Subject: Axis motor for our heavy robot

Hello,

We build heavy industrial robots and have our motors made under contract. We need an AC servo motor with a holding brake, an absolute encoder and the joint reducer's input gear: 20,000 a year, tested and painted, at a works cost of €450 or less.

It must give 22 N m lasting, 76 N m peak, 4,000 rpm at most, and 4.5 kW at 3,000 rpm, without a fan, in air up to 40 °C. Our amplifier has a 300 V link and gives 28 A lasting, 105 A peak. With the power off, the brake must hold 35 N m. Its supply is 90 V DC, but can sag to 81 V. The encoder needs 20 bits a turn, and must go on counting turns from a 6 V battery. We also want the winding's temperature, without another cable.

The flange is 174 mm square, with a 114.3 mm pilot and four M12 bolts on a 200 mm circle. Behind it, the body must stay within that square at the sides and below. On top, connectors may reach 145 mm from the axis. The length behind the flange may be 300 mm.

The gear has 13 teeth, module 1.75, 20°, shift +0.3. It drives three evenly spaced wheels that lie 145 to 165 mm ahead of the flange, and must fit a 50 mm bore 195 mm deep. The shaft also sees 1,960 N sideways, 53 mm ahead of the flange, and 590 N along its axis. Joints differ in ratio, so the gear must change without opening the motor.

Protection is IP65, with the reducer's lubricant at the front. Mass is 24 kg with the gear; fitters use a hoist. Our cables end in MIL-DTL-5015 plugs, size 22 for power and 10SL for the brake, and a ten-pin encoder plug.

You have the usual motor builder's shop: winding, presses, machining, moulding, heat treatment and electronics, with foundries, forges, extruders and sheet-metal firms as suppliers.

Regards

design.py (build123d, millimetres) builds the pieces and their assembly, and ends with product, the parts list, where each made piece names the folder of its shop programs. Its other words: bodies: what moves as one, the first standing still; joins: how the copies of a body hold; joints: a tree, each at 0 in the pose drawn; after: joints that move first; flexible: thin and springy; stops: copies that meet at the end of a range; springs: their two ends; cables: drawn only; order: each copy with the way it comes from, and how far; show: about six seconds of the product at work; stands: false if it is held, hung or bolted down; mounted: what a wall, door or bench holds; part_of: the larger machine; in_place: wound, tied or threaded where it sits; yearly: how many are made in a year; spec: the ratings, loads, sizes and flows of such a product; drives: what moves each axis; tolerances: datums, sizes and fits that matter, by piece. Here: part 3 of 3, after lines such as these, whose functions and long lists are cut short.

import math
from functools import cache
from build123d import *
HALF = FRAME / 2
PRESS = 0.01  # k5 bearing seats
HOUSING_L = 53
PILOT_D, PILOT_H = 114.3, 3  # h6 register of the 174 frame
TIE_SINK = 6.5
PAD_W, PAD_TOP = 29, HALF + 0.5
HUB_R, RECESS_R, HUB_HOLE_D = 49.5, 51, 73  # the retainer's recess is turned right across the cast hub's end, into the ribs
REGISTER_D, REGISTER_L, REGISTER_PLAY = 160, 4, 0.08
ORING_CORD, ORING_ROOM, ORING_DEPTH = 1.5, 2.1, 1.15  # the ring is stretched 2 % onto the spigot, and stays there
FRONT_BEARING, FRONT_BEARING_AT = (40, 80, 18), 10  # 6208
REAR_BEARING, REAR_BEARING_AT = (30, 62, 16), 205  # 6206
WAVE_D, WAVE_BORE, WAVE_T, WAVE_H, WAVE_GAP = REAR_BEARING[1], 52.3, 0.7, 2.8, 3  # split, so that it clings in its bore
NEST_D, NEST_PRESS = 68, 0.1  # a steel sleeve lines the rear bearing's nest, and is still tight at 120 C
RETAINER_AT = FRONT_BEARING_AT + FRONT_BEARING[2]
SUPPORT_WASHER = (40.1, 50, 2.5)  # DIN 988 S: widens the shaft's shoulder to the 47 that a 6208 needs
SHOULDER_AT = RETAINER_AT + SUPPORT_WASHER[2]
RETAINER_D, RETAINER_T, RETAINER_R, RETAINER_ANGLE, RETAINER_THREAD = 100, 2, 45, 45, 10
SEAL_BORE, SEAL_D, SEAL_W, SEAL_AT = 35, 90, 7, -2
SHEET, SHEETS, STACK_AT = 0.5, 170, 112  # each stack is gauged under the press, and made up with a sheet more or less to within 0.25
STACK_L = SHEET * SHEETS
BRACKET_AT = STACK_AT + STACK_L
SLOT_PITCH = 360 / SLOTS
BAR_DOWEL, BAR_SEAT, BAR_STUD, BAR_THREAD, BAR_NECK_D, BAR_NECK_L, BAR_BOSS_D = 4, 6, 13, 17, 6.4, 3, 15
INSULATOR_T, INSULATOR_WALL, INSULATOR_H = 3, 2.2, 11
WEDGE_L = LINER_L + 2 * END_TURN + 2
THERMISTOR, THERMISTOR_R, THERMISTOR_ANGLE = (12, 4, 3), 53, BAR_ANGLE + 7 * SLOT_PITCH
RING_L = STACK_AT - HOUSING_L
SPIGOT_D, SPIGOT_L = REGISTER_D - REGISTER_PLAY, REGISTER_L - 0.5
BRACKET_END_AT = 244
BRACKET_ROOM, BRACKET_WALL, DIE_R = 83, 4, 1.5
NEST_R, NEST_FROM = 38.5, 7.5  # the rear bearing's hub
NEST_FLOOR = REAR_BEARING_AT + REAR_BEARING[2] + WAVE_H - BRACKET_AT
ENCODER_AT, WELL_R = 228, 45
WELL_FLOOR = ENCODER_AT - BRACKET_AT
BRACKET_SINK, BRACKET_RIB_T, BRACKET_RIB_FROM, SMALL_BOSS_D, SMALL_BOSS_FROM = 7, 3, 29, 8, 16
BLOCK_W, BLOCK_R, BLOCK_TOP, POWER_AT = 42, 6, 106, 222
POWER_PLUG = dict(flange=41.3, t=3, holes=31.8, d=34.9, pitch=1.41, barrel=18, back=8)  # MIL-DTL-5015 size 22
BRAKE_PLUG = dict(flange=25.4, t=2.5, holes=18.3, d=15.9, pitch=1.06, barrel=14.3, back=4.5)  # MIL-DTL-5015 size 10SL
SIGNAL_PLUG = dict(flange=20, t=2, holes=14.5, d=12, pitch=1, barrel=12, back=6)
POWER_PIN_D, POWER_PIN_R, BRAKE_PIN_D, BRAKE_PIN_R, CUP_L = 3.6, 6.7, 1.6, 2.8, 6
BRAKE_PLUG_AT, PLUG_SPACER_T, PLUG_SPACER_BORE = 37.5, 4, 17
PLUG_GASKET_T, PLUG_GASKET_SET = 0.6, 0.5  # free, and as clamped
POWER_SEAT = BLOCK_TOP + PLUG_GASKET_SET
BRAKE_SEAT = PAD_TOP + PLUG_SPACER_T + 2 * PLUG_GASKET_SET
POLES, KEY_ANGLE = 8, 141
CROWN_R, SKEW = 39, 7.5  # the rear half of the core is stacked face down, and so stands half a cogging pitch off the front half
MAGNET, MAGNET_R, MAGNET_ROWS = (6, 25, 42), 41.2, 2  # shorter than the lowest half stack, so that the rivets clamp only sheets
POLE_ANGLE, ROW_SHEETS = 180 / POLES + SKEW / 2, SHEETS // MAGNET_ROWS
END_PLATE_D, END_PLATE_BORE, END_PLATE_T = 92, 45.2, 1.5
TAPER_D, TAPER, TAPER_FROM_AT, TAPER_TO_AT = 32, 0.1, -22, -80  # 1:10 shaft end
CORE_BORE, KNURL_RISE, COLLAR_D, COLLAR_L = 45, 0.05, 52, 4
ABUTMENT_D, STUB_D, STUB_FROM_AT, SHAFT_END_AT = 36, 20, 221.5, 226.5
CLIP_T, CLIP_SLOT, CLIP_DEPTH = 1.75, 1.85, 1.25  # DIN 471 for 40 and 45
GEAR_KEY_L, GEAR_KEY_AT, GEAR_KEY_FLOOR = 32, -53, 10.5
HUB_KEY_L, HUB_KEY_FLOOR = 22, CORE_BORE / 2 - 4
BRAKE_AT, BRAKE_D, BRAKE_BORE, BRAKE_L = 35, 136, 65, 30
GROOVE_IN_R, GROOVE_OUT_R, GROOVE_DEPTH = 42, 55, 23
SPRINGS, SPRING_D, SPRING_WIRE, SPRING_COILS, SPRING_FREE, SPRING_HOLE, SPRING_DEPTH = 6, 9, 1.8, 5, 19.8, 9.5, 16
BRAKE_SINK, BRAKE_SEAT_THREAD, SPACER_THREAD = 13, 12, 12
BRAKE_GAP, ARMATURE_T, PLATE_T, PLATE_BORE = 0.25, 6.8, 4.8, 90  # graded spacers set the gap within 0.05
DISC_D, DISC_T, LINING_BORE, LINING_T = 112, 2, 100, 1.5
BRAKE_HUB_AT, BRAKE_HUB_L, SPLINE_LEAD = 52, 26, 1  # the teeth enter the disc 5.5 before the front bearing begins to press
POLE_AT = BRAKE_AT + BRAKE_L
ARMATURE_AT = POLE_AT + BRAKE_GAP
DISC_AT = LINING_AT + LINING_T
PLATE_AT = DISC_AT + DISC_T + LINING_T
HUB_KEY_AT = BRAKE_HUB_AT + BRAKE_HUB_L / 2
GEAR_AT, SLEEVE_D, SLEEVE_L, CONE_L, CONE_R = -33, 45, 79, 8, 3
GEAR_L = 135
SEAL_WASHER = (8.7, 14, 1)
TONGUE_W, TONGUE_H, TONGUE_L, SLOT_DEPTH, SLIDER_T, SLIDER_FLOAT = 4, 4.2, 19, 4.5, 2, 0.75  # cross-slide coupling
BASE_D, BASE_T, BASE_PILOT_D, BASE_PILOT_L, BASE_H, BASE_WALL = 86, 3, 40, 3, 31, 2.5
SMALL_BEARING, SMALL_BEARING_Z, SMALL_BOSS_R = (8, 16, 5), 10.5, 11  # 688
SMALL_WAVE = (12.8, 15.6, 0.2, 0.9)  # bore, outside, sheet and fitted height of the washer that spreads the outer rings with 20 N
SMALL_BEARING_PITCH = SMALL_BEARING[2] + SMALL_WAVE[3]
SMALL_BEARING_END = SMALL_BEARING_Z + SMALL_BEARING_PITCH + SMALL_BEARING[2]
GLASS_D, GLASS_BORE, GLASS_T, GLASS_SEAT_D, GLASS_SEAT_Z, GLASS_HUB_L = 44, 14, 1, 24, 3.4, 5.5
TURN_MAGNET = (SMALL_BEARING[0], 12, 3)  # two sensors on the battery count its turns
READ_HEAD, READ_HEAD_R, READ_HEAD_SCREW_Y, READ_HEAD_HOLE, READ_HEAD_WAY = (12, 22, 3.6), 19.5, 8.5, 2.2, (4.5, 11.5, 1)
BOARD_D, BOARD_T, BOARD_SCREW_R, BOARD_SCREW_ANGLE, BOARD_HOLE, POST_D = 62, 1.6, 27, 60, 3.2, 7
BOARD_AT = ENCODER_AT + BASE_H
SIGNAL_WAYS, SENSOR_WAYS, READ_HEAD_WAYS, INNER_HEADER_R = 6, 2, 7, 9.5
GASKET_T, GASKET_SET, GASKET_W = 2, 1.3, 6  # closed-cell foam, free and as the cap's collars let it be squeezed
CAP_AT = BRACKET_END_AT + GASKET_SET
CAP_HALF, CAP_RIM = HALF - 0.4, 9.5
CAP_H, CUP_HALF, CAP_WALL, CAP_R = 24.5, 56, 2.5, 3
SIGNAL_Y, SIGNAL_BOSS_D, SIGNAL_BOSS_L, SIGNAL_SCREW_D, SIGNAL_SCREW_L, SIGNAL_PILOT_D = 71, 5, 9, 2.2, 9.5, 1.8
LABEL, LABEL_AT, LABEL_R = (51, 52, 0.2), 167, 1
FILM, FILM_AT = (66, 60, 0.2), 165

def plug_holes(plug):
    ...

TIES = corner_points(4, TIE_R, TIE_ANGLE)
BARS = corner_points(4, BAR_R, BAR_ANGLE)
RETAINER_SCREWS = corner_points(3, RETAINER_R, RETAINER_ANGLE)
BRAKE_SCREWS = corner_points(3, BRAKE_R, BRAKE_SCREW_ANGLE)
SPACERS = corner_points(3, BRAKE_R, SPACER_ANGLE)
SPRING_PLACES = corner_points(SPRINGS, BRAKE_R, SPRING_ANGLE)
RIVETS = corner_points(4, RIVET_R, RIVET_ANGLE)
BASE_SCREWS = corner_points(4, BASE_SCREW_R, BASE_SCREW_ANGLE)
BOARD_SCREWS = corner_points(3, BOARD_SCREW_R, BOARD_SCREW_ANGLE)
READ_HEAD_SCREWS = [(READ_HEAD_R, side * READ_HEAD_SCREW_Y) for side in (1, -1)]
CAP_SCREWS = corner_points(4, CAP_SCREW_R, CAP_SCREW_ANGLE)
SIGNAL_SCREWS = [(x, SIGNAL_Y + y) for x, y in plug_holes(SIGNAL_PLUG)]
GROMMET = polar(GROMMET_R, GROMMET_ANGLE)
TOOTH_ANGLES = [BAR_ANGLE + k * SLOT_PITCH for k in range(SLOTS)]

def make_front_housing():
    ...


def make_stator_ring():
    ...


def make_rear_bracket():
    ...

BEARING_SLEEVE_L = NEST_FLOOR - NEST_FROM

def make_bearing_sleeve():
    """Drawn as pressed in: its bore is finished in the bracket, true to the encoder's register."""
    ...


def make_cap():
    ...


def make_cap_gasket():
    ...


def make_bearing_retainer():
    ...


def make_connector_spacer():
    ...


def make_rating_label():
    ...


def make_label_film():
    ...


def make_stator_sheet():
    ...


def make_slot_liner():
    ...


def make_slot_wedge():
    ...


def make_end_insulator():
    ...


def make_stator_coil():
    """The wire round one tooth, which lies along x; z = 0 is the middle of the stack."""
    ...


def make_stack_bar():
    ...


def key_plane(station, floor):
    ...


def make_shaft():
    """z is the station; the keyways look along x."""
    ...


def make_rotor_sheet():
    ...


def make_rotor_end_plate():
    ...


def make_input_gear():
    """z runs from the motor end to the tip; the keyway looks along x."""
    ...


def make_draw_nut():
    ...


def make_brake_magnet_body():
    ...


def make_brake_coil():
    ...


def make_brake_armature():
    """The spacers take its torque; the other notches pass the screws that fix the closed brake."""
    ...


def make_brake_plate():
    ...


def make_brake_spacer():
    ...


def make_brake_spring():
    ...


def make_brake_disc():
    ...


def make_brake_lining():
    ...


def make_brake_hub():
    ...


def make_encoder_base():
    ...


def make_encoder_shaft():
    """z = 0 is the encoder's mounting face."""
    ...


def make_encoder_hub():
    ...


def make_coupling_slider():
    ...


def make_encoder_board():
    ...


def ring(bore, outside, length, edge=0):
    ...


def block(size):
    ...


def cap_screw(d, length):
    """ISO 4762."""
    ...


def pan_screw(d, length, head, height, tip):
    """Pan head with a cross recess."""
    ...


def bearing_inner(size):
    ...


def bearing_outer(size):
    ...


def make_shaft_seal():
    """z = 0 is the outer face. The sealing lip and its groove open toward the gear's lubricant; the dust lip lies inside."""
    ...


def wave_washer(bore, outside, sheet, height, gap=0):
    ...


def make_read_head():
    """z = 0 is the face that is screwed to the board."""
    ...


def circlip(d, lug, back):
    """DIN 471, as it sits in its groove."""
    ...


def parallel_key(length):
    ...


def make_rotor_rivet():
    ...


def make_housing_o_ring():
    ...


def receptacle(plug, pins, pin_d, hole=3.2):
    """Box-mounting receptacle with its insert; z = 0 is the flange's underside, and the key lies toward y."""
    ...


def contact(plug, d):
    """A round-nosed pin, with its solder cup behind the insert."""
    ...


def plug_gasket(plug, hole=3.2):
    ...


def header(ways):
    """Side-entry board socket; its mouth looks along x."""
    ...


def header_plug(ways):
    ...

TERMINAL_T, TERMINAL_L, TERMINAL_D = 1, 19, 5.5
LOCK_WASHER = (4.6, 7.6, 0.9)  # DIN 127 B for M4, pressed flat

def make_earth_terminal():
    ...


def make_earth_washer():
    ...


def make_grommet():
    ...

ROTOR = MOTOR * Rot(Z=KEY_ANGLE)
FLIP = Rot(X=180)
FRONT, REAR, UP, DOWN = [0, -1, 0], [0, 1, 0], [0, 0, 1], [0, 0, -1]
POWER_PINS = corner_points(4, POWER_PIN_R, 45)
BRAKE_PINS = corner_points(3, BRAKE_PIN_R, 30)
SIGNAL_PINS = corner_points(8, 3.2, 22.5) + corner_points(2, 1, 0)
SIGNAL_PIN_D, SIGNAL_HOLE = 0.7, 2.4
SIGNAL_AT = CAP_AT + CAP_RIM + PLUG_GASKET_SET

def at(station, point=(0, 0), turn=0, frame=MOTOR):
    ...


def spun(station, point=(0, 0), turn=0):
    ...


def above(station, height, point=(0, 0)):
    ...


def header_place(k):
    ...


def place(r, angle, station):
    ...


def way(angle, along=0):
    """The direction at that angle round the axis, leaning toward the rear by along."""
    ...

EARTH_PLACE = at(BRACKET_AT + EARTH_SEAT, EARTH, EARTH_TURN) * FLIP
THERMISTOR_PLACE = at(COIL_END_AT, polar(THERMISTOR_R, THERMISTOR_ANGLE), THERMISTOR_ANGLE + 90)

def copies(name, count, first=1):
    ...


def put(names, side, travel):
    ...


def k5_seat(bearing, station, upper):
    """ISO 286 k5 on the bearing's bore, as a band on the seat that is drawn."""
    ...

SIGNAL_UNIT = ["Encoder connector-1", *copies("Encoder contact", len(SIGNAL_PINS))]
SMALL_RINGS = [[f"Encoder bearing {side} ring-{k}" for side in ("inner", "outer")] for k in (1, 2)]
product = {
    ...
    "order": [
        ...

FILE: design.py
        {"group": "encoder", "steps": [{"put": ["Encoder base-1"]}, put(SMALL_RINGS[0], REAR, 25), put("Encoder wave washer-1", REAR, 20), put(SMALL_RINGS[1], REAR, 20),
                                       put("Encoder shaft-1", FRONT, 35), put("@code disc", REAR, 12), put("Turn magnet-1", REAR, 8), put("@board", REAR, 8),
                                       put(copies("Board screw", 3), REAR, 12)]},
        put("Coupling slider-1", REAR, 25), put("@encoder", REAR, 25), put(copies("Encoder screw", 4), REAR, 40),
        put("Signal plug-1", UP, 8), put("Sensor plug-1", DOWN, 8),
        {"group": "cap", "steps": [{"put": ["Cap-1"]}, put("Encoder connector gasket-1", REAR, 20), put(SIGNAL_UNIT, REAR, 25), put(copies("Encoder connector screw", 4), REAR, 20)]},
        put("Cap gasket-1", REAR, 20), put("@cap", REAR, 20), put(copies("Cap screw", 4), REAR, 25),
        put("Label film-1", UP, 10), put("Rating label-1", UP, 10),
        put("Gear key-1", way(KEY_ANGLE), 15), put("Draw nut-1", FRONT, 28), put("Input gear-1", FRONT, 85), put("Seal washer-1", FRONT, 5),
        put("Gear bolt, thread lock-1", FRONT, 75),  # the draw nut is thread-locked too
    ],
    # With the gauged stack, these lengths hold the rear end within 0.7: the slider has 1.5 of float, the bars 2, and the wave washer keeps 90 to 150 N
    "tolerances": {
        "Front housing": {"general": "ISO 2768-mK", "datums": [[0, HALF - 10, 0], [PILOT_D / 2, 0, -PILOT_H / 2]],
                          "features": [{"at": [PILOT_D / 2, 0, -PILOT_H / 2], "size": [-0.025, 0]},
                                       {"at": [FRONT_BEARING[1] / 2, 0, FRONT_BEARING_AT + FRONT_BEARING[2] / 2], "size": "H7", "ra": 0.8},
                                       {"at": [REGISTER_D / 2, 0, HOUSING_L - REGISTER_L / 2], "size": "H7"},
                                       {"at": [HUB_HOLE_D / 2 + 1, 0, FRONT_BEARING_AT], "place": 0.05}, {"at": [HALF - 3, 0, HOUSING_L], "place": 0.05}]},
        "Stator ring": {"general": "ISO 2768-mK", "datums": [[HALF - 3, 0, 0], [SPIGOT_D / 2, 0, -SPIGOT_L / 2]], "features": [{"at": [HALF - 2, 0, RING_L], "place": 0.05}]},
        "Rear bracket": {"general": "ISO 2768-mK", "datums": [[0, HALF - 2, 0], [NEST_D / 2, 0, NEST_FLOOR - 5]],
                         "features": [{"at": [NEST_D / 2, 0, NEST_FLOOR - 5], "size": "JS7"}, {"at": [BASE_PILOT_D / 2, 0, WELL_FLOOR - 2], "size": "H7"},
                                      {"at": [WAVE_BORE / 2, 0, NEST_FLOOR], "place": 0.05}, {"at": [NEST_D / 2, 0, WELL_FLOOR], "place": 0.05}]},
        "Bearing sleeve": {"general": "ISO 2768-mK", "datums": [[NEST_D / 2 - 2, 0, BEARING_SLEEVE_L], [(NEST_D + NEST_PRESS) / 2, 0, BEARING_SLEEVE_L / 2]],
                           "features": [{"at": [(NEST_D + NEST_PRESS) / 2, 0, BEARING_SLEEVE_L / 2], "size": "js6"},
                                        {"at": [REAR_BEARING[1] / 2, 0, BEARING_SLEEVE_L / 2], "size": "H6", "ra": 0.8}]},
        "Shaft": {"general": "ISO 2768-mK", "datums": [[0, FRONT_BEARING[0] / 2 + 1, SHOULDER_AT], [0, (FRONT_BEARING[0] + PRESS) / 2, RETAINER_AT - 5]],
                  "features": [{"at": [0, ABUTMENT_D / 2 - 1, REAR_BEARING_AT], "place": 0.1}, {"at": [0, STUB_D / 2 - 2, SHAFT_END_AT], "place": 0.1},
                               k5_seat(FRONT_BEARING, FRONT_BEARING_AT, 0.013), k5_seat(REAR_BEARING, REAR_BEARING_AT, 0.011)]},
    },
    "show": [{"move": {"brake": BRAKE_GAP}, "seconds": 0.4}, {"move": {"rotor": 720}, "seconds": 2.8}, {"move": {"rotor": 0}, "seconds": 2.4}, {"move": {"brake": 0}, "seconds": 0.4}],
    "spec": {"grams": 24000, "volts": 200, "watts": 4500, "ip": 65, "rpm": 4000, "mates": [["Front housing-1", "PCD 200"]],
             "loads": [{"on": "Input gear-1", "newtons": 1960, "way": DOWN, "at": place(0, 0, GEAR_KEY_AT)}, {"joint": "rotor", "newton_metres": 76}]},
}

if __name__ == "__main__":
    stator_sheet, rotor_sheet, liner, coil, insulator, bar = make_stator_sheet(), make_rotor_sheet(), make_slot_liner(), make_stator_coil(), make_end_insulator(), make_stack_bar()
    magnet, end_plate, rivet, lining, spring, spacer = block(MAGNET), make_rotor_end_plate(), make_rotor_rivet(), make_brake_lining(), make_brake_spring(), make_brake_spacer()
    hub_clip, brake_gasket, small_inner, small_outer = circlip(CORE_BORE, 6.7, 4.7), plug_gasket(BRAKE_PLUG), bearing_inner(SMALL_BEARING), bearing_outer(SMALL_BEARING)
    power_pin, brake_pin, signal_pin = contact(POWER_PLUG, POWER_PIN_D), contact(BRAKE_PLUG, BRAKE_PIN_D), contact(SIGNAL_PLUG, SIGNAL_PIN_D)
    m6x60, m6x50, m5x25, m4x12, m4x10 = cap_screw(6, 60), cap_screw(6, 50), cap_screw(5, 25), cap_screw(4, 12), cap_screw(4, 10)
    m3x12, m3x8, tapping = pan_screw(3, 12, 5.6, 2.4, 0.36), pan_screw(3, 8, 5.6, 2.4, 0.36), pan_screw(SIGNAL_SCREW_D, SIGNAL_SCREW_L, 4.2, 1.8, 1.76)
    wedge, m2x4 = make_slot_wedge(), pan_screw(2, 4, 4, 1.6, 0.24)
    sunk = (PLUG_GASKET_T - PLUG_GASKET_SET) / 2
    signal = at(SIGNAL_AT, (0, SIGNAL_Y))
    assembly = Compound(children=[
        at(0) * make_front_housing(),  # Front housing-1
        at(HOUSING_L) * make_stator_ring(),  # Stator ring-1
        at(BRACKET_AT) * make_rear_bracket(),  # Rear bracket-1
        *[at(STACK_AT + k * SHEET) * stator_sheet for k in range(SHEETS)],  # Stator sheet
        *[at(STACK_AT - BAR_DOWEL, p) * bar for p in BARS],  # Stack bar
        *[at(STACK_AT - INSULATOR_T, turn=a + SLOT_PITCH / 2) * liner for a in TOOTH_ANGLES],  # Slot liner
        *[at(STACK_AT + (STACK_L - WEDGE_L) / 2, turn=a + SLOT_PITCH / 2) * wedge for a in TOOTH_ANGLES],  # Slot wedge
        at(STACK_AT, turn=TOOTH_ANGLES[1]) * FLIP * insulator,  # End insulator-1
        at(BRACKET_AT, turn=TOOTH_ANGLES[1]) * insulator,  # End insulator-2
        *[at(STACK_AT + STACK_L / 2, turn=a) * coil for a in TOOTH_ANGLES],  # Stator coil
        THERMISTOR_PLACE * block(THERMISTOR),  # Thermistor-1
        at(HOUSING_L - ORING_DEPTH / 2) * make_housing_o_ring(),  # Housing O-ring-1
        *[at(TIE_SINK, p) * FLIP * m6x60 for p in TIES],  # Flange screw
        *[at(BRACKET_END_AT - BRACKET_SINK, p) * m6x50 for p in BARS],  # Bracket screw
        at(SEAL_AT) * make_shaft_seal(),  # Shaft seal-1
        spun(FRONT_BEARING_AT) * bearing_inner(FRONT_BEARING),  # Front bearing inner ring-1
        at(FRONT_BEARING_AT) * bearing_outer(FRONT_BEARING),  # Front bearing outer ring-1
        at(RETAINER_AT) * make_bearing_retainer(),  # Bearing retainer-1
        *[at(RETAINER_AT + RETAINER_T, p) * m4x10 for p in RETAINER_SCREWS],  # Retainer screw, thread lock
        spun(REAR_BEARING_AT) * bearing_inner(REAR_BEARING),  # Rear bearing inner ring-1
        at(REAR_BEARING_AT) * bearing_outer(REAR_BEARING),  # Rear bearing outer ring-1
        at(BRACKET_AT + NEST_FROM) * make_bearing_sleeve(),  # Bearing sleeve-1
        at(REAR_BEARING_AT + REAR_BEARING[2]) * wave_washer(WAVE_BORE, WAVE_D, WAVE_T, WAVE_H, WAVE_GAP),  # Wave washer-1
        spun(0) * make_shaft(),  # Shaft-1
        *[(spun(STACK_AT + k * SHEET) if k < ROW_SHEETS else spun(STACK_AT + (k + 1) * SHEET) * FLIP) * rotor_sheet for k in range(SHEETS)],  # Rotor sheet
        *[spun(STACK_AT + (row + 0.5) * STACK_L / MAGNET_ROWS - MAGNET[2] / 2, turn=POLE_ANGLE - row * SKEW + k * 360 / POLES) * Pos(MAGNET_R) * magnet for row in range(MAGNET_ROWS) for k in range(POLES)],  # Rotor magnet
        *[spun(station) * end_plate for station in (STACK_AT - END_PLATE_T, BRACKET_AT)],  # Rotor end plate
        *[spun(BRACKET_AT + END_PLATE_T, p) * rivet for p in RIVETS],  # Rotor rivet
        spun(RETAINER_AT) * ring(*SUPPORT_WASHER),  # Support washer-1
        spun(FRONT_BEARING_AT - CLIP_T) * circlip(FRONT_BEARING[0], 6, 4.4),  # Bearing circlip-1
        *[spun(station) * hub_clip for station in (BRAKE_HUB_AT - CLIP_T, BRAKE_HUB_AT + BRAKE_HUB_L)],  # Hub circlip
        ROTOR * key_plane(HUB_KEY_AT, HUB_KEY_FLOOR).location * parallel_key(HUB_KEY_L),  # Hub key-1
        ROTOR * key_plane(GEAR_KEY_AT, GEAR_KEY_FLOOR).location * parallel_key(GEAR_KEY_L),  # Gear key-1
        spun(GEAR_AT) * FLIP * make_input_gear(),  # Input gear-1
        spun(TAPER_TO_AT) * FLIP * make_draw_nut(),  # Draw nut-1
        spun(GEAR_AT - GEAR_L) * FLIP * ring(*SEAL_WASHER),  # Seal washer-1
        spun(GEAR_AT - GEAR_L - SEAL_WASHER[2]) * FLIP * cap_screw(8, 65),  # Gear bolt, thread lock-1
        at(BRAKE_AT) * make_brake_magnet_body(),  # Brake magnet body-1
        at(POLE_AT - GROOVE_DEPTH) * make_brake_coil(),  # Brake coil-1
        *[at(POLE_AT - SPRING_DEPTH, p) * spring for p in SPRING_PLACES],  # Brake spring
        *[at(POLE_AT, p) * spacer for p in SPACERS],  # Brake spacer
        at(ARMATURE_AT) * make_brake_armature(),  # Brake armature-1
        spun(DISC_AT) * make_brake_disc(),  # Brake disc-1
        spun(DISC_AT) * FLIP * lining,  # Brake lining-1
        spun(DISC_AT + DISC_T) * lining,  # Brake lining-2
        spun(BRAKE_HUB_AT) * make_brake_hub(),  # Brake hub-1
        at(PLATE_AT) * make_brake_plate(),  # Brake plate-1

        *[at(station, p) * m5x25 for station, places in ((POLE_AT - BRAKE_SINK, BRAKE_SCREWS), (PLATE_AT + PLATE_T, SPACERS)) for p in places],  # Brake screw, thread lock
        spun(SHAFT_END_AT + SLIDER_FLOAT) * make_coupling_slider(),  # Coupling slider-1
        at(ENCODER_AT) * make_encoder_base(),  # Encoder base-1
        *[at(ENCODER_AT + BASE_T, p) * m4x12 for p in BASE_SCREWS],  # Encoder screw
        spun(ENCODER_AT) * make_encoder_shaft(),  # Encoder shaft-1
        *[spun(ENCODER_AT + SMALL_BEARING_Z + k * SMALL_BEARING_PITCH) * small_inner for k in range(2)],  # Encoder bearing inner ring
        *[at(ENCODER_AT + SMALL_BEARING_Z + k * SMALL_BEARING_PITCH) * small_outer for k in range(2)],  # Encoder bearing outer ring
        at(ENCODER_AT + SMALL_BEARING_Z + SMALL_BEARING[2]) * wave_washer(*SMALL_WAVE),  # Encoder wave washer-1
        spun(ENCODER_AT + SMALL_BEARING_END) * make_encoder_hub(),  # Encoder hub-1
        spun(ENCODER_AT + SMALL_BEARING_END + GLASS_HUB_L) * ring(*TURN_MAGNET),  # Turn magnet-1
        spun(ENCODER_AT + SMALL_BEARING_END + GLASS_SEAT_Z) * ring(GLASS_BORE, GLASS_D, GLASS_T),  # Encoder disc-1
        at(BOARD_AT) * make_encoder_board(),  # Encoder board-1
        *[at(BOARD_AT + BOARD_T, p) * m3x8 for p in BOARD_SCREWS],  # Board screw
        at(BOARD_AT, (READ_HEAD_R, 0)) * FLIP * make_read_head(),  # Read head-1
        *[at(BOARD_AT + BOARD_T, p) * m2x4 for p in READ_HEAD_SCREWS],  # Read head screw
        header_place(0) * header(SIGNAL_WAYS),  # Signal socket-1
        header_place(0) * header_plug(SIGNAL_WAYS),  # Signal plug-1
        header_place(1) * header(SENSOR_WAYS),  # Sensor socket-1
        header_place(1) * header_plug(SENSOR_WAYS),  # Sensor plug-1
        header_place(2) * header(READ_HEAD_WAYS),  # Read head socket-1
        header_place(2) * header_plug(READ_HEAD_WAYS),  # Read head plug-1
        at(BRACKET_END_AT - (GASKET_T - GASKET_SET) / 2) * make_cap_gasket(),  # Cap gasket-1
        at(CAP_AT) * make_cap(),  # Cap-1
        *[at(CAP_AT + CAP_WALL, p) * m4x12 for p in CAP_SCREWS],  # Cap screw
        at(CAP_AT + CAP_RIM - sunk, (0, SIGNAL_Y)) * plug_gasket(SIGNAL_PLUG, SIGNAL_HOLE),  # Encoder connector gasket-1
        signal * receptacle(SIGNAL_PLUG, SIGNAL_PINS, SIGNAL_PIN_D, SIGNAL_HOLE),  # Encoder connector-1
        *[signal * Pos(*p) * signal_pin for p in SIGNAL_PINS],  # Encoder contact
        *[at(SIGNAL_AT + SIGNAL_PLUG["t"], p) * tapping for p in SIGNAL_SCREWS],  # Encoder connector screw
        above(POWER_AT, BLOCK_TOP - sunk) * plug_gasket(POWER_PLUG),  # Power connector gasket-1
        above(POWER_AT, POWER_SEAT) * receptacle(POWER_PLUG, POWER_PINS, POWER_PIN_D),  # Power connector-1
        *[above(POWER_AT, POWER_SEAT, p) * power_pin for p in POWER_PINS],  # Power contact
        *[above(BRAKE_PLUG_AT, height - sunk) * brake_gasket for height in (PAD_TOP, BRAKE_SEAT - PLUG_GASKET_SET)],  # Brake connector gasket
        above(BRAKE_PLUG_AT, PAD_TOP + PLUG_GASKET_SET) * make_connector_spacer(),  # Connector spacer-1
        above(BRAKE_PLUG_AT, BRAKE_SEAT) * receptacle(BRAKE_PLUG, BRAKE_PINS, BRAKE_PIN_D),  # Brake connector-1
        *[above(BRAKE_PLUG_AT, BRAKE_SEAT, p) * brake_pin for p in BRAKE_PINS],  # Brake contact
        *[above(station, seat + plug["t"], p) * m3x12 for station, seat, plug in ((POWER_AT, POWER_SEAT, POWER_PLUG), (BRAKE_PLUG_AT, BRAKE_SEAT, BRAKE_PLUG)) for p in plug_holes(plug)],  # Connector screw
        EARTH_PLACE * make_earth_terminal(),  # Earth terminal-1
        EARTH_PLACE * Pos(Z=TERMINAL_T) * make_earth_washer(),  # Earth washer-1
        EARTH_PLACE * Pos(Z=TERMINAL_T + LOCK_WASHER[2]) * cap_screw(4, 8),  # Earth screw-1
        at(BRACKET_END_AT - BRACKET_WALL, GROMMET) * make_grommet(),  # Grommet-1
        above(LABEL_AT, HALF + FILM[2]) * make_rating_label(),  # Rating label-1
        above(FILM_AT, HALF) * make_label_film(),  # Label film-1
    ])
